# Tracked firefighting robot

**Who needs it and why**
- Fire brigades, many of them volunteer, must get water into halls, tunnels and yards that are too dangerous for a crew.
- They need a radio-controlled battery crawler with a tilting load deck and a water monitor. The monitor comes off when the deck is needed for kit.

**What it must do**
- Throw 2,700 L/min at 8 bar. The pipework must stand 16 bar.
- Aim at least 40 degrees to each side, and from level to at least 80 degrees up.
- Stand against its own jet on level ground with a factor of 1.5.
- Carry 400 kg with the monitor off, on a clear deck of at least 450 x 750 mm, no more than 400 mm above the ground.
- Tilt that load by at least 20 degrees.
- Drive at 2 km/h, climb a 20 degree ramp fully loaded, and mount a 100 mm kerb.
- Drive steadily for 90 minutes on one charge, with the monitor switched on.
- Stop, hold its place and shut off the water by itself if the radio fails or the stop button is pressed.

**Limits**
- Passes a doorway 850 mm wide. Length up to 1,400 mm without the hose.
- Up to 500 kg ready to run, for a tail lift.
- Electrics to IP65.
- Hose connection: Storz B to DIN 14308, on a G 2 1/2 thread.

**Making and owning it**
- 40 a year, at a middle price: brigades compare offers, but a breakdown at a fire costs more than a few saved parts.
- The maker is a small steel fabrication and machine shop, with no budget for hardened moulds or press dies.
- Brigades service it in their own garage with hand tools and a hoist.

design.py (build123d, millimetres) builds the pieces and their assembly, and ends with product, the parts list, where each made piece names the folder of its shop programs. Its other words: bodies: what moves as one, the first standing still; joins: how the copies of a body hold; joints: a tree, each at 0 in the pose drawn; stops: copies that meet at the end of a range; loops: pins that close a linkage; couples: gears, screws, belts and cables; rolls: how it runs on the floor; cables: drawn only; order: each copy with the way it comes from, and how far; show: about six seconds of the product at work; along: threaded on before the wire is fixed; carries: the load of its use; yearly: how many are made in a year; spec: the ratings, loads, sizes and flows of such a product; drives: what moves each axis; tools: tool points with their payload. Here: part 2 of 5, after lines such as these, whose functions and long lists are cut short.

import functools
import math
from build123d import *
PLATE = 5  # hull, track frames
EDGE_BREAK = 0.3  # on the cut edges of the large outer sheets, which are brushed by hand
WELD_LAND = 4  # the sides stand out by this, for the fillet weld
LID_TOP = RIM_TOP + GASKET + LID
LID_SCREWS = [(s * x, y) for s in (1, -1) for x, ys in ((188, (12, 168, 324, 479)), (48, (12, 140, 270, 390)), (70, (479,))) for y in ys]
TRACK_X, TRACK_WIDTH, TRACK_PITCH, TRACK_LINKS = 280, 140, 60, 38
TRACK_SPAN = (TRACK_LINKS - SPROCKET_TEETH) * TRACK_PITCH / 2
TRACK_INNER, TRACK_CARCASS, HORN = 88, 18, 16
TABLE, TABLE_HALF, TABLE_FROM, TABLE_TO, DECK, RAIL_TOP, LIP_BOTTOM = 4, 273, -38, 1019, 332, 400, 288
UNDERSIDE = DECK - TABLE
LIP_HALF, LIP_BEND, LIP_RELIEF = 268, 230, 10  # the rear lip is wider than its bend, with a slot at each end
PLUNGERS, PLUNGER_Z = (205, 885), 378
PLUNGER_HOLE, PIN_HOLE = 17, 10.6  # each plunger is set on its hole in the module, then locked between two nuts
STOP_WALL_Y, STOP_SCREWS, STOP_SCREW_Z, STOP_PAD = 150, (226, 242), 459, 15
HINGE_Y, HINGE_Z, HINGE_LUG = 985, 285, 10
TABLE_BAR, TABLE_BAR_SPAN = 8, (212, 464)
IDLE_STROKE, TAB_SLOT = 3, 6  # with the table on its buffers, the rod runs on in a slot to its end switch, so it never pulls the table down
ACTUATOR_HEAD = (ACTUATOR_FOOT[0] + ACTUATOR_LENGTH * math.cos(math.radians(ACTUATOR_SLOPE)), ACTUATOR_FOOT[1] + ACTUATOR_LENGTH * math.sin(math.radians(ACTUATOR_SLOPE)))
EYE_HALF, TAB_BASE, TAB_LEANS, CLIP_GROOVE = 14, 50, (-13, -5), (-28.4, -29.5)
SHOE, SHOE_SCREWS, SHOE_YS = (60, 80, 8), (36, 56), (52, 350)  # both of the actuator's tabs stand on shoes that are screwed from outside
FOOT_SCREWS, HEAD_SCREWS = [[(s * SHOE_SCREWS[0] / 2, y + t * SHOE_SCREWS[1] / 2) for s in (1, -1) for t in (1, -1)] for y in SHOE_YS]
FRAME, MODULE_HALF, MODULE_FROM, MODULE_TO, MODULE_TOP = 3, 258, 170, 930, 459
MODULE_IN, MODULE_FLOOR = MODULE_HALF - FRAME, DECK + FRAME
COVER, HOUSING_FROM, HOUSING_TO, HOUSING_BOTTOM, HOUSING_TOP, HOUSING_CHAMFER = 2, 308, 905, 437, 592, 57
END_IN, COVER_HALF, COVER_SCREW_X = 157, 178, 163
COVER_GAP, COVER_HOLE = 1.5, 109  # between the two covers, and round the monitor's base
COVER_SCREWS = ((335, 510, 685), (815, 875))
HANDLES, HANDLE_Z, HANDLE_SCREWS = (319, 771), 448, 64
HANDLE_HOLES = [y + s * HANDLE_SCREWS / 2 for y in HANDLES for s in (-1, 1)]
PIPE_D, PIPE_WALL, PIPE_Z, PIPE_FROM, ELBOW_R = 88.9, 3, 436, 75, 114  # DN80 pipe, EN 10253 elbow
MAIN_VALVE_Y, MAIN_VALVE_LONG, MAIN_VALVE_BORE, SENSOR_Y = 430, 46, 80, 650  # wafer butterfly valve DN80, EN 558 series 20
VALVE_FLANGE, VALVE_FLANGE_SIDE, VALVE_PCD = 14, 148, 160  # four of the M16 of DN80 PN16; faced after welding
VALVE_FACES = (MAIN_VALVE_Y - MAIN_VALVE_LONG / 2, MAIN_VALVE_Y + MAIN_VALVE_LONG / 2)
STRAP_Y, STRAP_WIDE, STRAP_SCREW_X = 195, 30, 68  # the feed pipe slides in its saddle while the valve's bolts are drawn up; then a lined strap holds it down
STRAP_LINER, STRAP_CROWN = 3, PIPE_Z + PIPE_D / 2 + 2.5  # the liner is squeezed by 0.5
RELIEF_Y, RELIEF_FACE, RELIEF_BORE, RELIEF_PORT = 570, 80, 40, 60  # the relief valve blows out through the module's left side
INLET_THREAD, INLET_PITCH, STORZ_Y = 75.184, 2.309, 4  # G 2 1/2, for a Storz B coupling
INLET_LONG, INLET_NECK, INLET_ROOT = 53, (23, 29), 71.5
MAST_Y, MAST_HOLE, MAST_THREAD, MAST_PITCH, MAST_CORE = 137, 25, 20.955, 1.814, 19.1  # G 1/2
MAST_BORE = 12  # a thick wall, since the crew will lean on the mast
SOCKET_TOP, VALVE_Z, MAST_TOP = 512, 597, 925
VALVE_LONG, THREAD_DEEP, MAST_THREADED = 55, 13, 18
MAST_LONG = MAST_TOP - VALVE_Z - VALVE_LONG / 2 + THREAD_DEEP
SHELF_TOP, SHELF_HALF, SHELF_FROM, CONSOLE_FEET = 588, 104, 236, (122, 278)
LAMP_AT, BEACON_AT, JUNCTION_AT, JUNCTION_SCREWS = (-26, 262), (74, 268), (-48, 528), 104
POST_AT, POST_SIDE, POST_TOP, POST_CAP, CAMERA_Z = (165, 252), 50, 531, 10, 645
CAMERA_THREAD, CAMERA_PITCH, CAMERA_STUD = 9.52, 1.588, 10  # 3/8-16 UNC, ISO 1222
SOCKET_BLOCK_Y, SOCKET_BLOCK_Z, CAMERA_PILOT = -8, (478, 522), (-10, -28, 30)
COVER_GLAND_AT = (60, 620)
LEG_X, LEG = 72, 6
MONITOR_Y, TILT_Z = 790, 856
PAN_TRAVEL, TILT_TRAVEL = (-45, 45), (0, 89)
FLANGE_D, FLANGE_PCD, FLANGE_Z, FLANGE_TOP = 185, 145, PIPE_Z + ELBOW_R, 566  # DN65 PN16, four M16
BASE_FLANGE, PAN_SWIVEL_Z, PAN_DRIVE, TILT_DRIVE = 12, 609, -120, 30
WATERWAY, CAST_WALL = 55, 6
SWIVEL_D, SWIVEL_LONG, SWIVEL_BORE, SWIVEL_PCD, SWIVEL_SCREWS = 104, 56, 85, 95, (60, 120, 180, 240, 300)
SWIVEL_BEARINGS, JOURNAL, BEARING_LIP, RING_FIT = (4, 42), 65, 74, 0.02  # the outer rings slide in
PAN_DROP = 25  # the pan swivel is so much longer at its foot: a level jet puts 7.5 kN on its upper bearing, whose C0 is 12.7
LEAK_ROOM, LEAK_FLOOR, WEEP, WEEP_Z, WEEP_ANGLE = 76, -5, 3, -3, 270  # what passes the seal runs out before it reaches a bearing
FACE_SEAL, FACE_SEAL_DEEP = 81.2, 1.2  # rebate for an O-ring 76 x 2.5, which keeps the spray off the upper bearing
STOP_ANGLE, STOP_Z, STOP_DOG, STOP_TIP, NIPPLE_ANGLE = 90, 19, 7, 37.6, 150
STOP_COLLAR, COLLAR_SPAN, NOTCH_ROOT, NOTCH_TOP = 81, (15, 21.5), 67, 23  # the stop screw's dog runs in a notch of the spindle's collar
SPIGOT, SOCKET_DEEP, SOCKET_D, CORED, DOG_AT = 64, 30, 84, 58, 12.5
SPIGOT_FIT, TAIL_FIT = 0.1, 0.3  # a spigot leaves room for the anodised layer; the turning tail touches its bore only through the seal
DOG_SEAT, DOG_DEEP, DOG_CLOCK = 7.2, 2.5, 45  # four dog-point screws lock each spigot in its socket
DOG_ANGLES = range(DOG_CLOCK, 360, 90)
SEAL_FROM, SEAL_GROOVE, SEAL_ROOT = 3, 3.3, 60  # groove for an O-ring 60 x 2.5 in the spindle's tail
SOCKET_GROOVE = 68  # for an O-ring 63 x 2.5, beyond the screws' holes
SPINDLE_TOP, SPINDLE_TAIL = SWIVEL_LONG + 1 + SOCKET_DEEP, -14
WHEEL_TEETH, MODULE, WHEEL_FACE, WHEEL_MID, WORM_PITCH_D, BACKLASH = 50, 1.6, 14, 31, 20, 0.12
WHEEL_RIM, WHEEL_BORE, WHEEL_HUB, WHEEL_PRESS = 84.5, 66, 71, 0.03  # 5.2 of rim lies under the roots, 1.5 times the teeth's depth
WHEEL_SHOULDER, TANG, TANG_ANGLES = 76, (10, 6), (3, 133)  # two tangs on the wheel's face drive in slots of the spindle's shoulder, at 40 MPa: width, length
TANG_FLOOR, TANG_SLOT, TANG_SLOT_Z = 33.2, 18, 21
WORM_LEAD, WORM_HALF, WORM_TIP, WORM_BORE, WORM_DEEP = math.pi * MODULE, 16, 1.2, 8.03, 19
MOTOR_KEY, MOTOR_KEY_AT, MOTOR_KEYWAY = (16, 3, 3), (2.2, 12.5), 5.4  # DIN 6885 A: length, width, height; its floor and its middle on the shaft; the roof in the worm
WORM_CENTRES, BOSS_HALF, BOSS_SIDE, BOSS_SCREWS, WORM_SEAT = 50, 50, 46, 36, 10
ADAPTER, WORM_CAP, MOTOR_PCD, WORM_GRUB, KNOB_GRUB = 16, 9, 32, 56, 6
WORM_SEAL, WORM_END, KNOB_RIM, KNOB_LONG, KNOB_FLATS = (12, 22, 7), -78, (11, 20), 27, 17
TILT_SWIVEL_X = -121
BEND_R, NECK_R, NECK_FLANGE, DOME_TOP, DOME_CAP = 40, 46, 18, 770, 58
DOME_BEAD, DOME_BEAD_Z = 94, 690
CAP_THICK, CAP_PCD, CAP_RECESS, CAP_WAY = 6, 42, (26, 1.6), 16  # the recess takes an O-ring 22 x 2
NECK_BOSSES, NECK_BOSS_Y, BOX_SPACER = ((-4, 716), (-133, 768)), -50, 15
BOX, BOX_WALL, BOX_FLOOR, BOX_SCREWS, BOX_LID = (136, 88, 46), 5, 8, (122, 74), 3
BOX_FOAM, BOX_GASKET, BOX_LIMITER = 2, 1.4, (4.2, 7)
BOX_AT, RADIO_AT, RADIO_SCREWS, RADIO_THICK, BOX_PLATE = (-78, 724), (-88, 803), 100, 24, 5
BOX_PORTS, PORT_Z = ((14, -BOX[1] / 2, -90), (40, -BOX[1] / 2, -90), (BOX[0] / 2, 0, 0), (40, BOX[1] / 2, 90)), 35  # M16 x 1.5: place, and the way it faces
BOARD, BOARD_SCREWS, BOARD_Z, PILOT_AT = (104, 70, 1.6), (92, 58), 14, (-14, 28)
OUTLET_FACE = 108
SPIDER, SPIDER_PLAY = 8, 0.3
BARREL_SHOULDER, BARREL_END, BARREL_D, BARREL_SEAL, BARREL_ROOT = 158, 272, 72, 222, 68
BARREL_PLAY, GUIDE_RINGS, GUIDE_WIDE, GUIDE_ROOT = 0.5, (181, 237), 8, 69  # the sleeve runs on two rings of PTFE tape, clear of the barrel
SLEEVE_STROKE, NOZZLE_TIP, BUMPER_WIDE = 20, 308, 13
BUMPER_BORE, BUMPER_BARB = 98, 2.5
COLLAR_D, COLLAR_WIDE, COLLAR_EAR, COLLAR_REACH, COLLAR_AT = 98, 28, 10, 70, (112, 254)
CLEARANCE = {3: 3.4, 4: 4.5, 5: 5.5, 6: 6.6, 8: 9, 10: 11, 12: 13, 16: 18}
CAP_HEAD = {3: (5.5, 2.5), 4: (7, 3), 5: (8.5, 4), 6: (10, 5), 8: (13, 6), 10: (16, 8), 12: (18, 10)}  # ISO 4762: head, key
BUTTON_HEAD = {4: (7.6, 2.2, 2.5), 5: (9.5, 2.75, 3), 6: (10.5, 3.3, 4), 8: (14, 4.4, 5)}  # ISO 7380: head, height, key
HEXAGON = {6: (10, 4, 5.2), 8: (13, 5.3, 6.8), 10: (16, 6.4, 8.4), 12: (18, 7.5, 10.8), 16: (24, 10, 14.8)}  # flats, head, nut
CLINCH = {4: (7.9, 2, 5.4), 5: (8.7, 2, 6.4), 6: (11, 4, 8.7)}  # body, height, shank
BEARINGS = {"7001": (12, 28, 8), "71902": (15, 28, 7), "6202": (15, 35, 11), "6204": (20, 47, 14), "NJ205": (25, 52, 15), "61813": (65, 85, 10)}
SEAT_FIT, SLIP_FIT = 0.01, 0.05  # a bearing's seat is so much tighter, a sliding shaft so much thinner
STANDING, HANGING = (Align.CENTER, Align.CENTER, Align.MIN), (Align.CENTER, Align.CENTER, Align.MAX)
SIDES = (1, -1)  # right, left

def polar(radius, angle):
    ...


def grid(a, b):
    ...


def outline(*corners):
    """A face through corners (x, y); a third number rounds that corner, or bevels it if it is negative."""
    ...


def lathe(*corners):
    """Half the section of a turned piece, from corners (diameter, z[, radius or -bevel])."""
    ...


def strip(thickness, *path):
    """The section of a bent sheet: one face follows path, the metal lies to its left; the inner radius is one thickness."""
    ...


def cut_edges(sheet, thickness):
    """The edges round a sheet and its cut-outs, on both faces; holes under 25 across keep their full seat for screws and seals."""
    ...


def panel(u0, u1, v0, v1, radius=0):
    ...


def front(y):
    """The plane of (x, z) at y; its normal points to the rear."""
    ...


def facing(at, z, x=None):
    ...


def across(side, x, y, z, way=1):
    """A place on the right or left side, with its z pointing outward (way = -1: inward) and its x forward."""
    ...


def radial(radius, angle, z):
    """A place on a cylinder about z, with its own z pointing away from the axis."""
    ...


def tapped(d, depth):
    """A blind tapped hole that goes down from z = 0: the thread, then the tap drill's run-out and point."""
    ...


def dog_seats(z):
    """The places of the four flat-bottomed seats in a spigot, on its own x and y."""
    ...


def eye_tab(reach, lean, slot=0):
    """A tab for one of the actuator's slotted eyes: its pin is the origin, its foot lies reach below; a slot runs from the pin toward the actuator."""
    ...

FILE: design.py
# ======================================================================== table


def make_table(edge_break=EDGE_BREAK):
    lip = 2 * TABLE
    with BuildPart() as lips:
        extrude(Plane.YZ * strip(TABLE, (TABLE_FROM + 1, DECK), (TABLE_FROM - lip, DECK), (TABLE_FROM - lip, LIP_BOTTOM)), LIP_BEND, both=True)
        extrude(front(TABLE_FROM - lip + TABLE) * panel(-LIP_HALF, LIP_HALF, LIP_BOTTOM, DECK - LIP_RELIEF), TABLE)
        extrude(Plane.YZ * strip(TABLE, (TABLE_TO + lip, LIP_BOTTOM), (TABLE_TO + lip, DECK), (TABLE_TO - 1, DECK)), TABLE_HALF - 15, both=True)
        fillet(lips.edges().filter_by(Axis.Y).group_by(Axis.Z)[0], 14)
        if edge_break:
            chamfer(cut_edges(lips.part, TABLE), edge_break)
    with BuildPart() as table:
        extrude(front(TABLE_TO) * strip(TABLE, (-TABLE_HALF, RAIL_TOP), (-TABLE_HALF, UNDERSIDE), (TABLE_HALF, UNDERSIDE), (TABLE_HALF, RAIL_TOP)), TABLE_TO - TABLE_FROM)
        fillet(table.edges().filter_by(Axis.X).group_by(Axis.Z)[-1], 14)
        with BuildSketch(Plane.YZ):
            with Locations((TABLE_FROM + 21, 369), (TABLE_TO - 21, 369)):
                SlotOverall(38, 22, rotation=90)  # lashing eyes
            with Locations(*[(y, PLUNGER_Z) for y in PLUNGERS]):
                Circle(PLUNGER_HOLE / 2)
        extrude(amount=TABLE_HALF, both=True, mode=Mode.SUBTRACT)
        with Locations(*spots(HEAD_SCREWS, DECK)):
            Hole(20 / 2)  # over the screws of the actuator's shoe
        if edge_break:
            chamfer(cut_edges(table.part, TABLE), edge_break)
        add(lips.part)
    return table.part


def make_table_bar():
    """Carries the actuator's thrust to the rails."""
    with BuildPart() as bar:
        with BuildSketch():
            add(panel(18 - TABLE_HALF, TABLE_HALF - 18, *TABLE_BAR_SPAN, 10))
            with Locations(*[(x, y) for x, y in LID_SCREWS if TABLE_BAR_SPAN[0] < y < TABLE_BAR_SPAN[1]]):
                Circle(16 / 2, mode=Mode.SUBTRACT)  # clear of the lid's screws
        extrude(amount=TABLE_BAR)
        with Locations(*spots(HEAD_SCREWS, TABLE_BAR)):
            CounterSinkHole(CLEARANCE[8] / 2, 2.24 * 8 / 2, counter_sink_angle=90)
    return bar.part


def make_table_tab():
    return eye_tab(UNDERSIDE - TABLE_BAR - SHOE[2] - ACTUATOR_HEAD[1], TAB_LEANS[1], TAB_SLOT)


def make_hinge_lug():
    up = UNDERSIDE - HINGE_Z
    with BuildPart() as lug:
        with BuildSketch():
            add(outline((-70, up), (-70, up - 8), (-12, -20, 18), (20, -20, 18), (24, up)))
            Circle(18 / 2, mode=Mode.SUBTRACT)
        extrude(amount=HINGE_LUG / 2, both=True)
    return lug.part


def make_stop_wall(edge_break=EDGE_BREAK):
    half = [(TABLE_HALF - 9, DECK), (TABLE_HALF - 5, DECK + 6), (TABLE_HALF - 5, 402), (253, 477, 6), (216, 477, 6), (213, 406, 5), (72, 406, 20), (30, 372, 30)]
    with BuildPart() as wall:
        with BuildSketch():
            add(outline(*half, *[(-x, *more) for x, *more in half[::-1]]))
            with Locations(*[(s * x, STOP_SCREW_Z) for s in SIDES for x in STOP_SCREWS]):
                Circle(CLEARANCE[5] / 2, mode=Mode.SUBTRACT)
        extrude(amount=PLATE)
        if edge_break:
            chamfer(cut_edges(wall.part, PLATE), edge_break)
    return wall.part


def make_stop_pad():
    with BuildPart() as pad:
        with BuildSketch():
            with Locations((0, -8)):
                RectangleRounded(34, 40, 4)
            with GridLocations(STOP_SCREWS[1] - STOP_SCREWS[0], 0, 2, 1):
                Circle(5 / 2, mode=Mode.SUBTRACT)  # M5
        extrude(amount=STOP_PAD)
    return pad.part


# ======================================================================== module frame and covers


def make_module_tray(edge_break=EDGE_BREAK):
    with BuildPart() as tray:
        extrude(front(MODULE_TO) * strip(FRAME, (-MODULE_HALF, MODULE_TOP), (-MODULE_HALF, DECK), (MODULE_HALF, DECK), (MODULE_HALF, MODULE_TOP)), MODULE_TO - MODULE_FROM)
        with BuildSketch(Plane.YZ):
            with Locations(*[(y, PLUNGER_Z) for y in PLUNGERS]):
                Circle(PIN_HOLE / 2)
            for y in HANDLE_HOLES:
                with Locations((y, HANDLE_Z)):
                    Circle((CLINCH[6][2] if y < HOUSING_FROM else CLEARANCE[6]) / 2)
        extrude(amount=MODULE_HALF, both=True, mode=Mode.SUBTRACT)
        with BuildSketch(Plane.YZ.offset(-MODULE_HALF)):
            with Locations((RELIEF_Y, PIPE_Z + RELIEF_PORT / 2)):
                SlotCenterToCenter(RELIEF_PORT, RELIEF_PORT, rotation=90)
        extrude(amount=FRAME, mode=Mode.SUBTRACT)
        with BuildSketch(Plane.XY.offset(DECK)):
            with Locations((0, 480)), GridLocations(230, 0, 2, 1):
                RectangleRounded(170, 280, 25)  # drain and service openings
        extrude(amount=FRAME, mode=Mode.SUBTRACT)
        if edge_break:
            chamfer(cut_edges(tray.part, FRAME), edge_break)
    return tray.part


def end_wall():
    return outline((-MODULE_IN, MODULE_FLOOR, -5), (MODULE_IN, MODULE_FLOOR, -5), (MODULE_IN, MODULE_TOP), (-MODULE_IN, MODULE_TOP))


def make_rear_deck():
    with BuildPart() as deck:
        extrude(Plane.YZ * strip(FRAME, (HOUSING_FROM - 1, MODULE_TOP), (MODULE_FROM, MODULE_TOP), (MODULE_FROM, MODULE_FLOOR)), MODULE_IN, both=True)
        extrude(front(HOUSING_FROM) * end_wall(), HOUSING_FROM - MODULE_FROM, mode=Mode.INTERSECT)
        with BuildSketch(front(HOUSING_FROM)):
            with Locations((0, PIPE_Z + 50.25)):
                SlotCenterToCenter(100, PIPE_D + 0.5, rotation=90)  # saddle for the feed pipe
        extrude(amount=HOUSING_FROM - MODULE_FROM, mode=Mode.SUBTRACT)
        with Locations(*[(s * x, y, MODULE_TOP) for s in SIDES for x, y in (CONSOLE_FEET, (STRAP_SCREW_X, STRAP_Y))]):
            Hole(CLINCH[6][2] / 2, FRAME)
    return deck.part


def make_pipe_strap():
    half = [(20, STRAP_CROWN), (48, MODULE_TOP), (STRAP_SCREW_X + 12, MODULE_TOP)]
    with BuildPart() as strap:
        extrude(Plane.XZ * strip(FRAME, *[(-x, z) for x, z in half[::-1]], *half), STRAP_WIDE / 2, both=True)
        with Locations(*[(s * STRAP_SCREW_X, 0, MODULE_TOP + FRAME) for s in SIDES]):
            Hole(CLEARANCE[6] / 2, FRAME)
    return strap.part


def make_front_wall(edge_break=EDGE_BREAK):
    with BuildPart() as wall:
        extrude(end_wall(), FRAME)
        if edge_break:
            chamfer(cut_edges(wall.part, FRAME), edge_break)
    return wall.part


def make_monitor_leg():
    """Its toe is welded to the front wall, under the front cover's edge."""
    toe, knee = MODULE_TO - WELD_LAND - FRAME - MONITOR_Y, HOUSING_BOTTOM - 7
    with BuildPart() as leg:
        with BuildSketch():
            add(outline((-150, MODULE_FLOOR), (toe, MODULE_FLOOR, -6), (toe, knee), (105, knee, 10), (44, FLANGE_Z), (-44, FLANGE_Z), (-150, MODULE_FLOOR + 15)))
            with Locations((-5, 410)):
                Circle(35, mode=Mode.SUBTRACT)
        extrude(amount=LEG / 2, both=True)
    return leg.part


def make_right_housing(edge_break=EDGE_BREAK):
    with BuildPart() as housing:
        extrude(front(HOUSING_TO) * strip(COVER, (MODULE_IN, HOUSING_BOTTOM), (MODULE_IN, HOUSING_TOP - HOUSING_CHAMFER), (MODULE_IN - HOUSING_CHAMFER, HOUSING_TOP),
                                          (COVER_SCREW_X - 13, HOUSING_TOP)), HOUSING_TO - HOUSING_FROM)
        with Locations(*[across(1, MODULE_IN, y, HANDLE_Z) for y in HANDLE_HOLES if y > HOUSING_FROM]):
            Hole(CLINCH[6][2] / 2, COVER)
        with Locations(*[(COVER_SCREW_X, y, HOUSING_TOP) for ys in COVER_SCREWS for y in ys]):
            Hole(CLINCH[5][2] / 2, COVER)
        if edge_break:
            chamfer(cut_edges(housing.part, COVER), edge_break)
    return housing.part


def make_left_housing(edge_break=EDGE_BREAK):
    with BuildPart() as housing:
        add(make_right_housing(edge_break=0))
        mirror(about=Plane.YZ, mode=Mode.REPLACE)
        with Locations(across(-1, MODULE_IN, RELIEF_Y, PIPE_Z)):
            Hole(RELIEF_PORT / 2, COVER)
        if edge_break:
            chamfer(cut_edges(housing.part, COVER), edge_break)
    return housing.part


def make_housing_end():
    wall, roof, bevel = MODULE_IN - COVER, HOUSING_TOP - COVER, HOUSING_CHAMFER - COVER * (2 - math.sqrt(2))
    with BuildPart() as end:
        extrude(outline((END_IN, HOUSING_BOTTOM, 3), (wall, HOUSING_BOTTOM, -8), (wall, roof - bevel, COVER), (wall - bevel, roof, COVER), (END_IN, roof)), COVER / 2, both=True)
    return end.part


def make_top_cover(edge_break=EDGE_BREAK):
    with BuildPart() as cover:
        with BuildSketch():
            add(panel(-COVER_HALF, COVER_HALF, HOUSING_FROM, MONITOR_Y - COVER_GAP / 2, 3))
            with Locations((0, MONITOR_Y)):
                Circle(COVER_HOLE / 2, mode=Mode.SUBTRACT)
            with Locations(COVER_GLAND_AT):
                Circle(16 / 2, mode=Mode.SUBTRACT)  # M16 gland for the monitor's lead
            with Locations(*[(s * COVER_SCREW_X, y) for s in SIDES for y in COVER_SCREWS[0]]):
                Circle(CLEARANCE[5] / 2, mode=Mode.SUBTRACT)
        extrude(amount=COVER)
        if edge_break:
            chamfer(cut_edges(cover.part, COVER), edge_break)
    return cover.part


def make_front_cover(edge_break=EDGE_BREAK):
    top, face = HOUSING_TOP + COVER, HOUSING_TO + 2 * COVER
    with BuildPart() as cover:
        extrude(Plane.YZ * strip(COVER, (face, HOUSING_BOTTOM), (face, top), (MONITOR_Y + COVER_GAP / 2, top)), COVER_HALF, both=True)
        with Locations((0, MONITOR_Y, top)):
            Hole(COVER_HOLE / 2)
        with Locations(*[(s * COVER_SCREW_X, y, top) for s in SIDES for y in COVER_SCREWS[1]]):
            Hole(CLEARANCE[5] / 2)
        if edge_break:
            chamfer(cut_edges(cover.part, COVER), edge_break)
    return cover.part


def make_console(edge_break=EDGE_BREAK):
    """The black wall between the housings: a shelf for the lamps above, two feet below."""
    back, foot = HOUSING_FROM - 1, CONSOLE_FEET[0]
    with BuildPart() as flanges:
        extrude(Plane.YZ * strip(FRAME, (back, SHELF_TOP - 3 * FRAME), (back, SHELF_TOP), (SHELF_FROM, SHELF_TOP)), SHELF_HALF, both=True)
        for s in SIDES:
            extrude(Plane.YZ.offset(s * foot) * strip(FRAME, (CONSOLE_FEET[1] - 12, MODULE_TOP), (back, MODULE_TOP), (back, MODULE_TOP + 3 * FRAME)), 13, both=True)
            with Locations((s * foot, CONSOLE_FEET[1], MODULE_TOP + FRAME)):
                Hole(CLEARANCE[6] / 2, FRAME)
        with Locations((*LAMP_AT, SHELF_TOP), (*BEACON_AT, SHELF_TOP)):
            Hole(CLEARANCE[10] / 2, FRAME)
        if edge_break:
            chamfer(cut_edges(flanges.part, FRAME), edge_break)
    with BuildPart() as console:
        with BuildSketch(front(back)):
            add(panel(-END_IN + 1, END_IN - 1, MODULE_TOP + 2 * FRAME, SHELF_TOP - 2 * FRAME))
            with Locations((0, PIPE_Z)):
                Circle(PIPE_D / 2 + 3, mode=Mode.SUBTRACT)
            with Locations(JUNCTION_AT):
                Circle(20 / 2, mode=Mode.SUBTRACT)  # cable way
                with GridLocations(JUNCTION_SCREWS, 0, 2, 1):
                    Circle(CLINCH[4][2] / 2, mode=Mode.SUBTRACT)
        extrude(amount=FRAME)
        if edge_break:
            chamfer(cut_edges(console.part, FRAME), edge_break)
        add(flanges.part)
    return console.part


def make_camera_post():
    with BuildPart() as post:
        with BuildSketch():
            RectangleRounded(POST_SIDE, POST_SIDE, 8)
            RectangleRounded(POST_SIDE - 8, POST_SIDE - 8, 4, mode=Mode.SUBTRACT)
        extrude(amount=POST_TOP - MODULE_TOP)
        with Locations(*[across(-1, POST_SIDE / 2, SOCKET_BLOCK_Y, z - MODULE_TOP) for z in SOCKET_BLOCK_Z]):
            Hole(4 / 2, 4)  # M4
    return post.part


def make_post_cap():
    with BuildPart() as cap:
        with BuildSketch():
            RectangleRounded(POST_SIDE - 3, POST_SIDE - 3, 7)
            Circle(CAMERA_THREAD / 2, mode=Mode.SUBTRACT)
        extrude(amount=POST_CAP)
    return cap.part


# ======================================================================== pipework


def pipe(start, end, tapping):
    """Along y, as it lies, with a hole on top for a socket."""
    with BuildPart() as tube:
        with BuildSketch(front(end)):
            Circle(PIPE_D / 2)
            Circle(PIPE_D / 2 - PIPE_WALL, mode=Mode.SUBTRACT)
        extrude(amount=end - start)
        with Locations((0, tapping, PIPE_D / 2)):
            Hole(MAST_HOLE / 2, 12)
    return tube.part


def make_feed_pipe():
    return pipe(PIPE_FROM, VALVE_FACES[0] - VALVE_FLANGE, MAST_Y)


def relief_branch():
    """On the valve pipe's axis, with z pointing to the left."""
    return facing((0, RELIEF_Y, 0), (-1, 0, 0), (0, 0, 1))


def make_valve_pipe():
    with BuildPart() as tube:
        add(pipe(VALVE_FACES[1] + VALVE_FLANGE, MONITOR_Y - ELBOW_R, SENSOR_Y))
        with Locations(relief_branch()):
            Cylinder(RELIEF_BORE / 2, PIPE_D / 2, align=STANDING, mode=Mode.SUBTRACT)
    return tube.part


def valve_flange(stock=0):
    """z = 0 is the face on which the valve's liner seals."""
    with BuildPart() as flange:
        with BuildSketch(Plane.XY.offset(-stock)):
            RectangleRounded(VALVE_FLANGE_SIDE, VALVE_FLANGE_SIDE, 16)
            Circle(PIPE_D / 2 - PIPE_WALL, mode=Mode.SUBTRACT)
            with PolarLocations(VALVE_PCD / 2, 4, 45):
                Circle(CLEARANCE[16] / 2, mode=Mode.SUBTRACT)
        extrude(amount=VALVE_FLANGE + stock)
    return flange.part


def make_valve_flange():
    return valve_flange()


def make_inlet_nipple():
    """z = 0 is the weld end; the thread is G 2 1/2."""
    with BuildPart() as nipple:
        revolve(lathe((PIPE_D - 2 * PIPE_WALL, 0), (PIPE_D, 0), (PIPE_D, INLET_NECK[0], -1), (INLET_ROOT, INLET_NECK[0]), (INLET_ROOT, INLET_NECK[1]),
                      (INLET_THREAD, INLET_NECK[1]), (INLET_THREAD, INLET_LONG, -1.5), (64, INLET_LONG, -0.5), (64, 17)), Axis.Z)
    return nipple.part


def make_pipe_flange():
    thick = FLANGE_TOP - FLANGE_Z
    with BuildPart() as flange:  # the recess takes an O-ring 72 x 3
        revolve(lathe((PIPE_D - 2 * PIPE_WALL, 0), (FLANGE_D, 0, -1), (FLANGE_D, thick, -1), (78, thick), (78, thick - 2.3), (68, thick - 2.3), (68, thick - 5)), Axis.Z)
        with Locations((0, 0, thick)), PolarLocations(FLANGE_PCD / 2, 4, 45):
            Hole(16 / 2)  # M16
    return flange.part


def make_mast_socket():
    """z = 0 is its top; tapped G 1/2."""
    foot = PIPE_Z + PIPE_D / 2 - SOCKET_TOP
    with BuildPart() as socket:
        revolve(lathe((MAST_THREAD, 0), (30, 0, -1), (30, foot + 3, -1), (MAST_HOLE - 0.2, foot + 3), (MAST_HOLE - 0.2, foot - 5, -0.5), (MAST_CORE, foot - 5),
                      (MAST_CORE, -THREAD_DEEP - 4), (MAST_THREAD, -THREAD_DEEP - 4)), Axis.Z)
    return socket.part


def make_mast():
    with BuildPart() as mast:  # G 1/2 on both ends
        revolve(lathe((MAST_BORE, 0), (MAST_THREAD, 0, -1.2), (MAST_THREAD, MAST_LONG, -1.2), (MAST_BORE, MAST_LONG)), Axis.Z)
    return mast.part


# ======================================================================== monitor: two swivels of one pattern. z = 0 is the tilt housing's foot, the worm lies at +x


def swivel_seat():
    """The spigot that holds the lower bearing, as corners of a lathe section, from outside to the seal's bore."""
    top = SWIVEL_BEARINGS[0]
    return [(SWIVEL_BORE - SLIP_FIT, 0), (SWIVEL_BORE - SLIP_FIT, top), (LEAK_ROOM, top), (LEAK_ROOM, LEAK_FLOOR), (SPIGOT, LEAK_FLOOR, -1), (SPIGOT, SPINDLE_TAIL - 0.5)]


def weep_hole(turn=0):
    return radial(SWIVEL_D / 2, turn + WEEP_ANGLE, WEEP_Z)


def make_monitor_base():
    foot = FLANGE_TOP - PAN_SWIVEL_Z + PAN_DROP
    with BuildPart() as base:
        revolve(lathe((SPIGOT, foot, -2), (FLANGE_D, foot, -1), (FLANGE_D, foot + BASE_FLANGE, -1), (SWIVEL_D, foot + BASE_FLANGE, 1), (SWIVEL_D, 0, -0.5), *swivel_seat()[:-1]), Axis.Z)
        with Locations((0, 0, foot + BASE_FLANGE)), PolarLocations(FLANGE_PCD / 2, 4, 45):
            Hole(CLEARANCE[16] / 2)
        with Locations(*[polar(SWIVEL_PCD / 2, PAN_DRIVE + a) for a in SWIVEL_SCREWS]):
            add(tapped(5, 12), mode=Mode.SUBTRACT)
        with Locations(weep_hole(PAN_DRIVE)):
            Hole(WEEP / 2, 16)
    return base.part


def worm_end(way):
    """A face of the worm's boss, with z pointing out of it."""
    return Pos(WORM_CENTRES, 0, WHEEL_MID) * Rot(-90 * way, 0, 0) * Pos(0, 0, BOSS_HALF)


def housing_ports(drop):
    """The stop screw's hole and the grease nipple's, each with its thread."""
    return [(radial(SWIVEL_D / 2, STOP_ANGLE, STOP_Z - drop), 10), (radial(SWIVEL_D / 2, NIPPLE_ANGLE, WHEEL_MID), 6)]


def swivel_housing(drop):
    lip, worm_bore = SWIVEL_BEARINGS[1] + BEARINGS["61813"][2], BEARINGS["71902"][1] + RING_FIT
    with BuildPart() as housing:
        with Locations((0, 0, -drop)):
            Cylinder(SWIVEL_D / 2, SWIVEL_LONG + drop, align=STANDING)
        with BuildSketch(Plane.XY.offset(WHEEL_MID)):
            add(panel(0, WORM_CENTRES + BOSS_SIDE / 2, -BOSS_HALF, BOSS_HALF))
        extrude(amount=BOSS_SIDE / 2, both=True)
        with Locations(Pos(0, 0, -drop) * Rot(180, 0, 0)):
            CounterSinkHole((SWIVEL_BORE + RING_FIT) / 2, (SWIVEL_BORE + RING_FIT) / 2 + 0.5, lip + drop, 90)
        with Locations((0, 0, SWIVEL_LONG)):
            CounterBoreHole(BEARING_LIP / 2, FACE_SEAL / 2, FACE_SEAL_DEEP)
            with Locations(*[polar(SWIVEL_PCD / 2, a) for a in SWIVEL_SCREWS]):
                Hole(CLEARANCE[5] / 2)
        with Locations(worm_end(1), worm_end(-1)):
            CounterSinkHole(worm_bore / 2, worm_bore / 2 + 0.5, BOSS_HALF, 90)  # one bore for both of the worm's bearings; adapter and cap hold them in
            with GridLocations(BOSS_SCREWS, BOSS_SCREWS, 2, 2):
                add(tapped(4, 10), mode=Mode.SUBTRACT)
        for place, d in housing_ports(drop):
            with Locations(place):
                Hole(d / 2, 12)
    return housing.part


def make_pan_housing():
    return swivel_housing(PAN_DROP)


def make_swivel_housing():
    return swivel_housing(0)


def spigot_end(tip):
    """Corners of a spigot's tip, with its lead-in."""
    return [(WATERWAY, tip), (SPIGOT - SPIGOT_FIT, tip, -1)]


def seal_groove(face, floor, start):
    """Corners of an O-ring's groove, cut from the diameter face to the diameter floor."""
    return [(face, start), (floor, start), (floor, start + SEAL_GROOVE), (face, start + SEAL_GROOVE)]


def spindle_blank(drop):
    seat, wide, tail = JOURNAL + SEAT_FIT, BEARINGS["61813"][2], SPINDLE_TAIL - drop
    low, high, wheel = SWIVEL_BEARINGS[0] - drop, SWIVEL_BEARINGS[1], WHEEL_MID - WHEEL_FACE / 2
    under, over = [z - drop for z in COLLAR_SPAN]
    with BuildPart() as blank:
        revolve(lathe((WATERWAY, tail), (SPIGOT - TAIL_FIT, tail, -1), *seal_groove(SPIGOT - TAIL_FIT, SEAL_ROOT, tail + SEAL_FROM), (SPIGOT - TAIL_FIT, low - 1), (seat, low),
                      (seat, low + wide), (70, low + wide), (70, under), (STOP_COLLAR, under), (STOP_COLLAR, over), (WHEEL_SHOULDER, over), (WHEEL_SHOULDER, wheel),
                      (WHEEL_BORE + WHEEL_PRESS, wheel), (WHEEL_BORE + WHEEL_PRESS, high - 1), (seat, high), (seat, high + wide), (SPIGOT - SPIGOT_FIT, high + wide + 1),
                      *spigot_end(SPINDLE_TOP)[::-1]), Axis.Z)
    return blank.part


def stop_notch(travel, drive):
    """What the stop screw's dog sweeps out of a spindle's collar."""
    end, start = [STOP_ANGLE - DOG_CLOCK - angle + drive for angle in travel]
    flanks = [Vector(polar(STOP_DOG / 2, start - 90)), Vector(polar(STOP_DOG / 2, end + 90))]
    corners = [flanks[0], flanks[0] + polar(52, start), Vector(polar(68, (start + end) / 2)), flanks[1] + polar(52, end), flanks[1]]
    with BuildSketch() as notch:
        add(outline(*[(p.X, p.Y) for p in corners]))
        Circle(NOTCH_ROOT / 2, mode=Mode.SUBTRACT)
        fillet(notch.vertices().sort_by_distance((0, 0, 0))[:2], 4)
    return notch.sketch.face()


def spindle(drop, notch, tang_angle):
    """The hollow shaft of a swivel; the worm wheel is pressed on, with its tangs in the two slots."""
    start = SWIVEL_BEARINGS[0] + BEARINGS["61813"][2]
    with BuildPart() as shaft:
        add(spindle_blank(drop))
        extrude(Pos(0, 0, start - drop) * notch, NOTCH_TOP - start, dir=(0, 0, 1), mode=Mode.SUBTRACT)
        with BuildSketch(*[radial(TANG_FLOOR, tang_angle + turn, TANG_SLOT_Z) for turn in (0, 180)]):
            SlotOverall(TANG_SLOT, TANG[0] + SLIP_FIT)
        extrude(amount=STOP_COLLAR / 2 - TANG_FLOOR, mode=Mode.SUBTRACT)
        with Locations(*dog_seats(SWIVEL_LONG + 1 + DOG_AT)):
            Hole(DOG_SEAT / 2, DOG_DEEP)
    return shaft.part


def make_pan_spindle():
    return spindle(PAN_DROP, stop_notch(PAN_TRAVEL, PAN_DRIVE), TANG_ANGLES[0])


def make_spindle():
    return spindle(0, stop_notch(TILT_TRAVEL, TILT_DRIVE), TANG_ANGLES[1])

def worm_journals(stock=0):
    """The ground faces at the knob's end and at the motor's, as corners of a lathe section."""
    shoulder, near, far = BOSS_HALF - WORM_SEAT, BEARINGS["71902"][0] + stock, BEARINGS["7001"][0] + stock
    bevel = -0.5 - stock / 2
    return ([(far - SLIP_FIT, WORM_END, bevel), (far - SLIP_FIT, -BOSS_HALF), (far + SEAT_FIT, 1 - BOSS_HALF), (far + SEAT_FIT, -shoulder)],
            [(near + SEAT_FIT, shoulder), (near + SEAT_FIT, BOSS_HALF + ADAPTER - 4, bevel)])


def worm_blank(stock=0):
    """The motor drives it at +z; the knob's end is thin enough to pass the wheel."""
    shoulder, outside, top = BOSS_HALF - WORM_SEAT, WORM_PITCH_D + 2 * MODULE, BOSS_HALF + ADAPTER - 4
    far, near = worm_journals(stock)
    with BuildPart() as blank:
        revolve(lathe((0, WORM_END), *far, (15, -shoulder), (15, -WORM_HALF), (outside, -WORM_HALF), (outside, WORM_HALF), (15, WORM_HALF), (15, shoulder - 8), (18.5, shoulder - 8),
                      (18.5, shoulder), *near, (WORM_BORE, top), (WORM_BORE, top - WORM_DEEP), (7.8, top - WORM_DEEP), (7.8, top - WORM_DEEP - 2), (0, top - WORM_DEEP - 4.3)), Axis.Z)
    return blank.part


def keyway_end():
    """The cross hole into which the worm's keyway runs out."""
    return radial(8, 180, BOSS_HALF + ADAPTER - 4 - WORM_DEEP)


def make_worm():
    root, tip = WORM_PITCH_D / 2 - 1.25 * MODULE, WORM_PITCH_D / 2 + MODULE + 0.2
    flare = (tip - root) * math.tan(math.radians(20))
    gap = Plane.XZ * outline((root, -WORM_TIP / 2), (tip, -WORM_TIP / 2 - flare), (tip, WORM_TIP / 2 + flare), (root, WORM_TIP / 2))
    turn = Solid.sweep(gap, Wire([Edge.make_helix(WORM_LEAD, WORM_LEAD, root)]), is_frenet=True)
    with BuildPart() as worm:
        add(worm_blank())
        for k in range(-4, 4):
            with Locations((0, 0, k * WORM_LEAD)):
                add(turn, mode=Mode.SUBTRACT)
        with Locations(radial(8, 0, WORM_GRUB)):
            Hole(4 / 2, 8)  # M4; the screw keeps the key from fretting
        with Locations((0, 0, keyway_end().position.Z)):
            Box(MOTOR_KEYWAY, MOTOR_KEY[1], WORM_DEEP, align=(Align.MAX, Align.CENTER, Align.MIN), mode=Mode.SUBTRACT)
        with Locations(keyway_end()):
            Hole(4 / 2, 8)
    return worm.part


def make_motor_adapter():
    with BuildPart() as adapter:
        with BuildSketch():
            RectangleRounded(BOSS_SIDE, BOSS_SIDE, 3)
        extrude(amount=ADAPTER)
        Cylinder((BEARINGS["71902"][1] - SLIP_FIT) / 2, WORM_SEAT - BEARINGS["71902"][2], align=HANGING)
        with Locations((0, 0, ADAPTER)):
            CounterBoreHole(21.5 / 2, 25.1 / 2, 3)
            with GridLocations(BOSS_SCREWS, BOSS_SCREWS, 2, 2):
                Hole(CLEARANCE[4] / 2)
        with Locations(Pos(0, 0, -3) * Rot(180, 0, 0)), PolarLocations(MOTOR_PCD / 2, 4, 45):
            CounterBoreHole(CLEARANCE[4] / 2, 7.5 / 2, 10)
        with Locations(radial(BOSS_SIDE / 2, 0, WORM_GRUB - BOSS_HALF)):
            CounterBoreHole(5 / 2, 6 / 2, 8, BOSS_SIDE / 2)  # the key's way to the worm's set screw, tapped M6 for a plug
    return adapter.part


def make_worm_cap():
    with BuildPart() as cap:
        with BuildSketch():
            RectangleRounded(BOSS_SIDE, BOSS_SIDE, 3)
        extrude(amount=WORM_CAP)
        Cylinder((BEARINGS["7001"][1] - SLIP_FIT) / 2, WORM_SEAT - BEARINGS["7001"][2], align=HANGING)
        with Locations((0, 0, WORM_CAP)):
            CounterBoreHole(20 / 2, WORM_SEAL[1] / 2, WORM_SEAL[2])
            with GridLocations(BOSS_SCREWS, BOSS_SCREWS, 2, 2):
                Hole(CLEARANCE[4] / 2)
    return cap.part


def knob_blank():
    low, high = KNOB_RIM
    with BuildPart() as blank:
        revolve(lathe((12, 0, -0.5), (24, 0, -0.5), (24, low), (30, low, -1), (30, high, -1), (20, high), (20, KNOB_LONG, -1), (12, KNOB_LONG, -0.5)), Axis.Z)
    return blank.part


def make_override_knob():
    """Six flutes for the fingers, and a hexagon for a spanner."""
    low, high = KNOB_RIM
    with BuildPart() as knob:
        add(knob_blank())
        with Locations((0, 0, low)), PolarLocations(17.5, 6):
            Cylinder(5, high - low, align=STANDING, mode=Mode.SUBTRACT)
        with BuildSketch(Plane.XY.offset(high)):
            Circle(12)
            add(hexagon(KNOB_FLATS), mode=Mode.SUBTRACT)
        extrude(amount=KNOB_LONG - high, mode=Mode.SUBTRACT)
        with Locations(radial(12, 0, KNOB_GRUB)):
            Hole(5 / 2, 12)  # M5
    return knob.part


NECK_FOOT = PAN_SWIVEL_Z + SWIVEL_LONG + 1
NECK_FLOOR = NECK_FOOT + SOCKET_DEEP
OUTLET_FOOT = TILT_SWIVEL_X + SWIVEL_LONG + 1


def waterway(path, d):
    with BuildPart() as tube:
        with BuildSketch(Plane(origin=path @ 0, z_dir=path % 0)):
            Circle(d / 2)
        sweep(path=path)
    return tube.part


def neck_path():
    """Up from the pan spindle, out to the left, and round to the tilt axis."""
    low, high = Vector(-BEND_R, NECK_FLOOR - 6), Vector(TILT_SWIVEL_X - 4, TILT_Z - NECK_R)
    apart = high - low
    lean = math.degrees(math.atan2(-apart.X, apart.Y) + math.asin((BEND_R + NECK_R) / apart.length))
    with BuildLine() as path:
        rise = CenterArc(low, BEND_R, 0, lean)
        Line(rise @ 1, high + polar(NECK_R, 180 + lean))
        CenterArc(high, NECK_R, 180 + lean, -90 - lean)
    return Plane.XZ * Wire(path.edges())


def neck_seat():
    """Where the tilt swivel stands on the gooseneck, with its z along the tilt axis."""
    return facing((TILT_SWIVEL_X, 0, TILT_Z), (1, 0, 0), (0, *polar(1, TILT_DRIVE)))


@functools.cache
def gooseneck_outside():
    dome = lathe((0, NECK_FOOT), (SOCKET_D, NECK_FOOT), (SOCKET_D, DOME_BEAD_Z - 5, 2), (DOME_BEAD, DOME_BEAD_Z - 2), (DOME_BEAD, DOME_BEAD_Z), (89, DOME_BEAD_Z + 2, 2),
                 (88, NECK_FLOOR + 35, 50), (50, DOME_TOP - 14, 5), (DOME_CAP, DOME_TOP - 8, 4), (DOME_CAP, DOME_TOP), (0, DOME_TOP))
    flange = lathe((0, 0), (SWIVEL_D, 0), (SWIVEL_D, -NECK_FLANGE, 3), (0, -NECK_FLANGE - 3))
    with BuildPart() as neck:
        revolve(dome, Axis.Z)
        add(waterway(neck_path(), WATERWAY + 2 * CAST_WALL))
        revolve(neck_seat() * flange, Axis((0, 0, TILT_Z), (1, 0, 0)))
        with Locations(*[facing((x, 0, z), (0, -1, 0)) for x, z in NECK_BOSSES]):
            Cone(13, 10, -NECK_BOSS_Y, align=STANDING)  # pads for the control box
        fillet(neck.edges().filter_by(GeomType.BSPLINE), CAST_WALL / 2)
    return neck.part


@functools.cache
def gooseneck_inside():
    with BuildPart() as room:
        revolve(lathe((0, NECK_FOOT), (CORED, NECK_FOOT), (CORED, NECK_FLOOR + 37, 20), (26, DOME_TOP - 15, 8), (0, DOME_TOP - 13)), Axis.Z)
        add(waterway(neck_path(), WATERWAY))
        with Locations(neck_seat()):
            Cylinder((CORED - 1) / 2, 14)
    return room.part


def make_gooseneck():
    """Sand casting; z is the height above the ground, on the pan axis."""
    with BuildPart() as neck:
        add(gooseneck_outside())
        with Locations(neck_seat()):
            Cylinder((SWIVEL_BORE - SLIP_FIT) / 2, SWIVEL_BEARINGS[0], align=STANDING)
        add(gooseneck_inside(), mode=Mode.SUBTRACT)
        revolve(neck_seat() * lathe((0, SWIVEL_BEARINGS[0]), *swivel_seat()[2:], (0, SPINDLE_TAIL - 0.5)), Axis((0, 0, TILT_Z), (1, 0, 0)), mode=Mode.SUBTRACT)
        revolve(Pos(0, 0, NECK_FOOT) * socket_room(SOCKET_DEEP), Axis.Z, mode=Mode.SUBTRACT)
        with Locations(*[neck_seat() * Pos(*polar(SWIVEL_PCD / 2, a)) for a in SWIVEL_SCREWS]):
            add(tapped(5, 10), mode=Mode.SUBTRACT)
        with Locations(*[facing((x, NECK_BOSS_Y, z), (0, -1, 0)) for x, z in NECK_BOSSES]):
            add(tapped(6, 12), mode=Mode.SUBTRACT)
        with Locations(*[radial(SOCKET_D / 2, a, NECK_FOOT + DOG_AT) for a in DOG_ANGLES]):
            Hole(10 / 2, 12)  # M10
        with Locations(neck_seat() * weep_hole()):
            Hole(WEEP / 2, 16)
        with Locations((0, 0, DOME_TOP)):
            CounterBoreHole(CAP_WAY / 2, CAP_RECESS[0] / 2, CAP_RECESS[1], 24)
            with PolarLocations(CAP_PCD / 2, 4, 45):
                add(tapped(4, 8), mode=Mode.SUBTRACT)
    return neck.part


def make_dome_cap():
    with BuildPart() as cap:
        with BuildSketch():
            Circle(DOME_CAP / 2)
            Circle(16 / 2, mode=Mode.SUBTRACT)  # M16 x 1.5, gauge port
            with PolarLocations(CAP_PCD / 2, 4, 45):
                Circle(CLEARANCE[4] / 2, mode=Mode.SUBTRACT)
        extrude(amount=CAP_THICK)
    return cap.part


def socket_room(deep):
    return lathe((0, 0), (SPIGOT + 2, 0), (SPIGOT, 1), *seal_groove(SPIGOT, SOCKET_GROOVE, SOCKET_DEEP - SEAL_FROM - SEAL_GROOVE), (SPIGOT, deep), (0, deep))


def outlet_sockets():
    """The outlet elbow's two faces, each with its z pointing into the metal, and the depth of each socket."""
    return [(facing((OUTLET_FOOT, 0, 0), (1, 0, 0), (0, -1, 0)), SOCKET_DEEP), (facing((0, OUTLET_FACE, 0), (0, -1, 0), (0, 0, 1)), SOCKET_DEEP + SPIDER + SPIDER_PLAY)]


def outlet_path():
    with BuildLine() as path:
        bend = CenterArc((-BEND_R, BEND_R), BEND_R, -90, 90)
        Line(bend @ 1, (0, OUTLET_FACE - 5))
    return Wire(path.edges())


@functools.cache
def outlet_outside():
    with BuildPart() as elbow:
        add(waterway(outlet_path(), WATERWAY + 2 * CAST_WALL))
        for place, deep in outlet_sockets():
            revolve(place * lathe((0, 0), (SOCKET_D, 0), (SOCKET_D, deep - 4, 10), (58, deep + 12), (0, deep + 12)), place.z_axis)
        fillet(elbow.edges().filter_by(GeomType.BSPLINE), CAST_WALL / 2)
    return elbow.part


@functools.cache
def outlet_inside():
    with BuildPart() as room:
        add(waterway(outlet_path(), WATERWAY))
        for place, deep in outlet_sockets():
            with Locations(place):
                Cylinder(CORED / 2, deep - 2, align=STANDING)
    return room.part


def make_outlet_elbow():
    """Sand casting; x is the tilt axis, y the jet."""
    with BuildPart() as elbow:
        add(outlet_outside())
        add(outlet_inside(), mode=Mode.SUBTRACT)
        for place, deep in outlet_sockets():
            revolve(place * socket_room(deep), place.z_axis, mode=Mode.SUBTRACT)
            with Locations(*[place * radial(SOCKET_D / 2, a, DOG_AT) for a in DOG_ANGLES]):
                Hole(10 / 2, 12)  # M10
    return elbow.part


# ---- nozzle: z runs along the jet from the tilt axis, +y points to the actuator


def make_nozzle_barrel():
    slide = BARREL_D - BARREL_PLAY
    guides = [[(slide, z), (GUIDE_ROOT, z), (GUIDE_ROOT, z + GUIDE_WIDE), (slide, z + GUIDE_WIDE)] for z in GUIDE_RINGS]
    with BuildPart() as barrel:  # the groove between the two guide rings takes an O-ring 68 x 2.5
        revolve(lathe(*spigot_end(OUTLET_FACE - SOCKET_DEEP), (SPIGOT - SPIGOT_FIT, OUTLET_FACE), (90, OUTLET_FACE, -0.5), (90, COLLAR_AT[0]), (SOCKET_D - SPIGOT_FIT, COLLAR_AT[0]),
                      (SOCKET_D - SPIGOT_FIT, BARREL_SHOULDER, -1), (slide, BARREL_SHOULDER), *guides[0], *seal_groove(slide, BARREL_ROOT, BARREL_SEAL), *guides[1],
                      (slide, BARREL_END, -1.5), (WATERWAY, BARREL_END, -0.5)), Axis.Z)
        with Locations(*dog_seats(OUTLET_FACE - DOG_AT)):
            Hole(DOG_SEAT / 2, DOG_DEEP)
    return barrel.part


def make_pattern_sleeve():
    foot, seat, barb = BARREL_SHOULDER + SLEEVE_STROKE, NOZZLE_TIP - BUMPER_WIDE, NOZZLE_TIP - BUMPER_BARB
    with BuildPart() as sleeve:  # the bumper snaps over the barb at the tip
        revolve(lathe((BARREL_D, foot, -1), (SOCKET_D - SPIGOT_FIT, foot, -1), (SOCKET_D - SPIGOT_FIT, COLLAR_AT[1]), (90, COLLAR_AT[1]), (90, seat - 14), (104, seat - 3), (104, seat),
                      (BUMPER_BORE, seat), (BUMPER_BORE, barb), (BUMPER_BORE + 1.2, barb), (BUMPER_BORE + 1.2, barb + 0.5), (BUMPER_BORE - 0.5, NOZZLE_TIP), (88, NOZZLE_TIP), (76, NOZZLE_TIP - 6),
                      (76, BARREL_END - 2), (BARREL_D, BARREL_END - 6)), Axis.Z)
    return sleeve.part


def make_nozzle_bumper():
    step = BUMPER_WIDE - BUMPER_BARB - 0.3
    with BuildPart() as bumper:
        revolve(lathe((BUMPER_BORE, 0, -0.5), (120, 0, 5), (120, BUMPER_WIDE, 5), (BUMPER_BORE + 2, BUMPER_WIDE), (BUMPER_BORE + 2, step), (BUMPER_BORE, step)), Axis.Z)
    return bumper.part


def make_nozzle_collar():
    with BuildPart() as collar:
        Cylinder(COLLAR_D / 2, COLLAR_WIDE, align=STANDING)
        with BuildSketch() as ear:
            Circle(COLLAR_D / 2)
            with Locations((0, COLLAR_REACH / 2)):
                SlotCenterToCenter(COLLAR_REACH, 28, rotation=90)
            fillet(ear.vertices().filter_by(lambda v: 0 < v.Y < COLLAR_D / 2 and abs(v.X) < 15), 9)
        extrude(amount=COLLAR_EAR)
        with Locations((0, 0, COLLAR_WIDE)):
            Hole(SOCKET_D / 2)
            with Locations((0, COLLAR_REACH)):
                Hole(CLEARANCE[8] / 2)
        with Locations(*[radial(COLLAR_D / 2, a, COLLAR_WIDE / 2) for a in (0, 180)]):
            Hole(5 / 2, 9)  # M5
    return collar.part


def make_spider():
    with BuildPart() as spider:
        with BuildSketch():
            Circle(WATERWAY / 2 - 0.5)
            Circle(10, mode=Mode.SUBTRACT)
            with PolarLocations(WATERWAY / 4, 3, 90):
                Rectangle(WATERWAY / 2 + 2, 6, mode=Mode.SUBTRACT)
            windows = faces()
            Circle(SPIGOT / 2 - 0.15)
            add(windows, mode=Mode.SUBTRACT)
            Circle(10.3 / 2, mode=Mode.SUBTRACT)
        extrude(amount=SPIDER)
    return spider.part


def make_baffle():
    with BuildPart() as baffle:
        revolve(lathe((0, 0), (16, 0), (62, 23), (62, 27), (0, 27)), Axis.Z)
        with Locations(Rot(180, 0, 0)):
            add(tapped(10, 18), mode=Mode.SUBTRACT)
    return baffle.part


# ---- controller: the same box and board serve in the hull and on the monitor


def box_room():
    x, y = BOX[0] / 2 - BOX_WALL, BOX[1] / 2 - BOX_WALL
    half = [(x - 12, -y, 6.5), (x, 12 - y, 6.5), (x, y - 12, 6.5), (x - 12, y, 6.5)]
    return outline(*half, *[(-u, v, r) for u, v, r in half[::-1]])


def box_port(k):
    x, y, way = BOX_PORTS[k]
    return facing((x, y, PORT_Z), (*polar(1, way), 0), (*polar(1, way + 90), 0))


def make_control_box():
    with BuildPart() as box:
        with BuildSketch():
            RectangleRounded(*BOX[:2], 6)
        extrude(amount=BOX[2])
        extrude(Pos(0, 0, BOX[2]) * box_room(), BOX_FLOOR - BOX[2], mode=Mode.SUBTRACT)
        with Locations((0, 0, BOX[2])), GridLocations(*BOX_SCREWS, 2, 2):
            Hole(CLEARANCE[4] / 2)
        with Locations((0, 0, BOX_FLOOR)), GridLocations(*BOARD_SCREWS, 2, 2):
            add(tapped(3, 5.5), mode=Mode.SUBTRACT)
        with Locations(*[box_port(k) for k in range(len(BOX_PORTS))]):
            Hole(16 / 2, BOX_WALL + 1)
    return box.part


def make_box_gasket():
    with BuildPart() as gasket:
        with BuildSketch():
            RectangleRounded(*BOX[:2], 6)
            add(box_room(), mode=Mode.SUBTRACT)
            with GridLocations(*BOX_SCREWS, 2, 2):
                Circle(BOX_LIMITER[1] / 2 + 0.1, mode=Mode.SUBTRACT)
        extrude(amount=BOX_FOAM)
    return gasket.part


def make_box_lid():
    with BuildPart() as lid:
        with BuildSketch():
            RectangleRounded(*BOX[:2], 6)
            with GridLocations(*BOX_SCREWS, 2, 2):
                Circle(CLEARANCE[4] / 2, mode=Mode.SUBTRACT)
            with Locations(PILOT_AT):
                Circle(8 / 2, mode=Mode.SUBTRACT)  # M8 x 1, pilot light
        extrude(amount=BOX_LID)
    return lid.part


def make_controller_board():
    with BuildPart() as board:
        with BuildSketch():
            RectangleRounded(*BOARD[:2], 3)
            with GridLocations(*BOARD_SCREWS, 2, 2):
                Circle(3.2 / 2, mode=Mode.SUBTRACT)
        extrude(amount=BOARD[2])
    return board.part


def box_plate_threads():
    return [(BOX_AT[0] + u, BOX_AT[1] + v) for u, v in grid(*BOX_SCREWS)] + [(RADIO_AT[0] + s * RADIO_SCREWS / 2, RADIO_AT[1]) for s in SIDES]


def make_box_plate():
    """(x, y) here are (x, z) on the gooseneck."""
    left, right, low = RADIO_AT[0] - 62, NECK_BOSSES[0][0] + 14, BOX_AT[1] - BOX[1] / 2
    with BuildPart() as plate:
        with BuildSketch():
            add(outline((left, low, 6), (right, low, 6), (right, RADIO_AT[1] - 34, 6), (RADIO_AT[0] + 62, RADIO_AT[1] + 14, 6), (left, RADIO_AT[1] + 14, 6)))
            with Locations(*box_plate_threads()):
                Circle(4 / 2, mode=Mode.SUBTRACT)  # M4
        extrude(amount=BOX_PLATE)
        with Locations(*[(x, z, BOX_PLATE) for x, z in NECK_BOSSES]):
            CounterSinkHole(CLEARANCE[6] / 2, 2.24 * 6 / 2, counter_sink_angle=90)
    return plate.part


# ======================================================================== standard parts


def hexagon(flats):
    return RegularPolygon(flats / 2, 6, major_radius=False, mode=Mode.PRIVATE)


def shank(d, length):
    return [(d, 0), (d, -length, -0.1 * d), (0, -length)]


def cap_screw(d, length):
    head, key = CAP_HEAD[d]
    with BuildPart() as screw:
        revolve(lathe((0, d), (head, d, -0.08 * d), (head, 0), *shank(d, length)), Axis.Z)
        with BuildSketch(Plane.XY.offset(d)):
            add(hexagon(key))
        extrude(amount=-0.55 * d, mode=Mode.SUBTRACT)
    return screw.part


def button_screw(d, length):
    head, high, key = BUTTON_HEAD[d]
    with BuildPart() as screw:
        revolve(lathe((0, high), (0.62 * head, high, 0.4 * head), (head, 0.2 * high), (head, 0), *shank(d, length)), Axis.Z)
        with BuildSketch(Plane.XY.offset(high)):
            add(hexagon(key))
        extrude(amount=-0.6 * high, mode=Mode.SUBTRACT)
    return screw.part


def countersunk_screw(d, length):
    with BuildPart() as screw:
        revolve(lathe((0, 0), (2.24 * d, 0), (d, -0.62 * d), *shank(d, length)[1:]), Axis.Z)
        with BuildSketch():
            add(hexagon(BUTTON_HEAD[d][2]))
        extrude(amount=-0.45 * d, mode=Mode.SUBTRACT)
    return screw.part


def hex_bolt(d, length):
    flats, high, _ = HEXAGON[d]
    with BuildPart() as bolt:
        revolve(lathe((0, 0), *shank(d, length)), Axis.Z)
        with BuildSketch():
            add(hexagon(flats))
        extrude(amount=high)
    return bolt.part


def set_screw(d, length, dog=0):
    tip = [(d, dog - length), (0.7 * d, dog - length), (0.7 * d, -length), (0, -length)] if dog else shank(d, length)[1:]
    with BuildPart() as screw:
        revolve(lathe((0, 0), (d, 0), *tip), Axis.Z)
        with BuildSketch():
            add(hexagon(d / 2))
        extrude(amount=-0.4 * d, mode=Mode.SUBTRACT)
    return screw.part


def shoulder_screw():
    with BuildPart() as screw:  # ISO 7379 16 x 16, M12
        revolve(lathe((0, 11), (24, 11, -1), (24, 0), (16 - SLIP_FIT, 0), (16 - SLIP_FIT, -16), (12, -16), (12, -34, -1), (0, -34)), Axis.Z)
        with BuildSketch(Plane.XY.offset(11)):
            add(hexagon(8))
        extrude(amount=-6, mode=Mode.SUBTRACT)
    return screw.part


def nut(d, high=None, flats=None):
    with BuildPart() as part:
        with BuildSketch():
            add(hexagon(flats or HEXAGON[d][0]))
            Circle(d / 2, mode=Mode.SUBTRACT)
        extrude(amount=high or HEXAGON[d][2])
    return part.part


def lock_nut(d):
    flats, _, high = HEXAGON[d]
    with BuildPart() as part:
        add(nut(d))
        revolve(lathe((d, high), (0.94 * flats, high), (0.8 * flats, high + 0.3 * d), (d, high + 0.3 * d)), Axis.Z)
    return part.part


def ring(bore, outside, high, inner=0, outer=0):
    with BuildPart() as part:
        revolve(lathe((bore, 0, -inner), (outside, 0, -outer), (outside, high, -outer), (bore, high, -inner)), Axis.Z)
    return part.part


def rod(d, length):
    with BuildPart() as part:
        Cylinder(d / 2, length, align=HANGING)
    return part.part


def clinch_nut(d):
    body, high, neck = CLINCH[d]
    with BuildPart() as part:
        revolve(lathe((d, high), (body, high), (body, 0), (neck, 0), (neck, -0.9), (d, -0.9)), Axis.Z)
    return part.part


def inner_ring(name):
    bore, outside, wide = BEARINGS[name]
    return ring(bore, bore + 0.32 * (outside - bore), wide, inner=0.3)


def outer_ring(name):
    bore, outside, wide = BEARINGS[name]
    return ring(bore + 0.32 * (outside - bore) + 0.5, outside, wide, outer=0.3)


def grooved_ring(name, inner):
    bore, outside, wide = BEARINGS[name]
    play = 0 if inner else 0.05
    with BuildPart() as race:
        add(inner_ring(name) if inner else outer_ring(name))
        with Locations((0, 0, 0.3 * wide - play)):
            add(ring(bore + 2, bore + 0.7 * (outside - bore) + 8 * play, 0.4 * wide + 2 * play), mode=Mode.ADD if inner else Mode.SUBTRACT)
    return race.part


def o_ring(bore, cord):
    with BuildPart() as part:
        Torus((bore + cord) / 2, cord / 2)
    return part.part


def flanged_bush(bore, outside, length, flange, thick):
    with BuildPart() as bush:
        revolve(lathe((bore + 0.06, thick), (flange, thick), (flange, 0), (outside, 0), (outside, thick - length, -0.4), (bore + 0.06, thick - length)), Axis.Z)
    return bush.part


def parallel_key(length, wide=8, high=7):
    with BuildPart() as key:
        with BuildSketch(Plane.YZ):
            SlotOverall(length - 0.1, wide - 0.02, rotation=90)
        extrude(amount=high)
    return key.part


def e_clip():
    with BuildPart() as clip:  # DIN 6799 8, open toward +x
        with BuildSketch():
            Circle(8)
            Circle(4.02, mode=Mode.SUBTRACT)
            add(outline((0, -3.3), (4, -3.3), (9, -6), (9, 6), (4, 3.3), (0, 3.3)), mode=Mode.SUBTRACT)
        extrude(amount=1)
    return clip.part


def shaft_seal(bore, outside, wide):
    with BuildPart() as seal:  # with a dust lip; z = 0 is the air side
        revolve(lathe((bore + 3, 0), (outside, 0, -0.6), (outside, wide, -0.6), (outside - 3, wide), (outside - 3, 2), (bore + 4.5, 2), (bore + 4.5, wide - 0.4), (bore + 3, wide - 0.4),
                      (bore, wide - 2), (bore + 2.5, 2), (bore, 0.6)), Axis.Z)
    return seal.part


def grease_nipple():
    with BuildPart() as nipple:  # DIN 71412 A M6
        revolve(lathe((0, 10.5), (4.5, 10.5), (6.5, 8, 2), (4.4, 5.5), (4.4, 3), (6, 3), *shank(6, 5.5)[1:]), Axis.Z)
        with BuildSketch():
            add(hexagon(7))
        extrude(amount=3)
    return nipple.part


def rubber_buffer():
    with BuildPart() as buffer:
        revolve(lathe((0, 0), (30, 0), (25.2, LID_TOP - UNDERSIDE), (0, LID_TOP - UNDERSIDE)), Axis.Z)
    return buffer.part


def cable_gland():
    with BuildPart() as gland:  # M16 x 1.5
        revolve(lathe((0, -6), (16, -6), (16, 0), (17, 0), (17, 21, 4), (0, 21)), Axis.Z)
        with BuildSketch(Plane.XY, Plane.XY.offset(10)):
            add(hexagon(19))
        extrude(amount=5)
        Cylinder(10 / 2, 50, mode=Mode.SUBTRACT)
    return gland.part


def pressure_vent():
    with BuildPart() as vent:  # M16 x 1.5
        revolve(lathe((0, -8), (16, -8), (16, 0), (18, 0), (18, 7, 2), (0, 7)), Axis.Z)
        with BuildSketch():
            add(hexagon(19))
        extrude(amount=3.5)
    return vent.part


def drain_valve():
    with BuildPart() as valve:  # a rubber duckbill; its two flanges grip the floor
        revolve(lathe((0, 1), (15, 1), (15, 0), (10.2, 0), (10.2, -PLATE), (12, -PLATE), (4, -PLATE - 8), (0, -PLATE - 8)), Axis.Z)
    return valve.part


def screw_plug():
    with BuildPart() as plug:  # M16 x 1.5
        revolve(lathe((0, 3), (21, 3, -0.5), (21, 0), *shank(16, CAP_THICK)), Axis.Z)
        with BuildSketch(Plane.XY.offset(3)):
            add(hexagon(8))
        extrude(amount=-5, mode=Mode.SUBTRACT)
    return plug.part


def board_standoff():
    with BuildPart() as standoff:  # M3, male and female
        with BuildSketch():
            add(hexagon(5.5))
        extrude(amount=BOARD_Z - BOX_FLOOR)
        Cylinder(3 / 2, 4.5, align=HANGING)
        with Locations((0, 0, BOARD_Z - BOX_FLOOR)):
            Hole(3 / 2, 5.2)
    return standoff.part


# ======================================================================== bought units


def on_track(along):
    """A place on the track's inner face, so far along from under the sprocket; its z points out of the loop."""
    half = TRACK_LINKS * TRACK_PITCH / 2
    back, run = divmod(along, half)
    straight, turned = min(run, TRACK_SPAN), max(run - TRACK_SPAN, 0) / (half - TRACK_SPAN) * 180
    return Rot(180 * back, 0, 0) * Pos(0, straight - TRACK_SPAN / 2, 0) * Rot(turned + 180, 0, 0) * Pos(0, 0, TRACK_INNER)
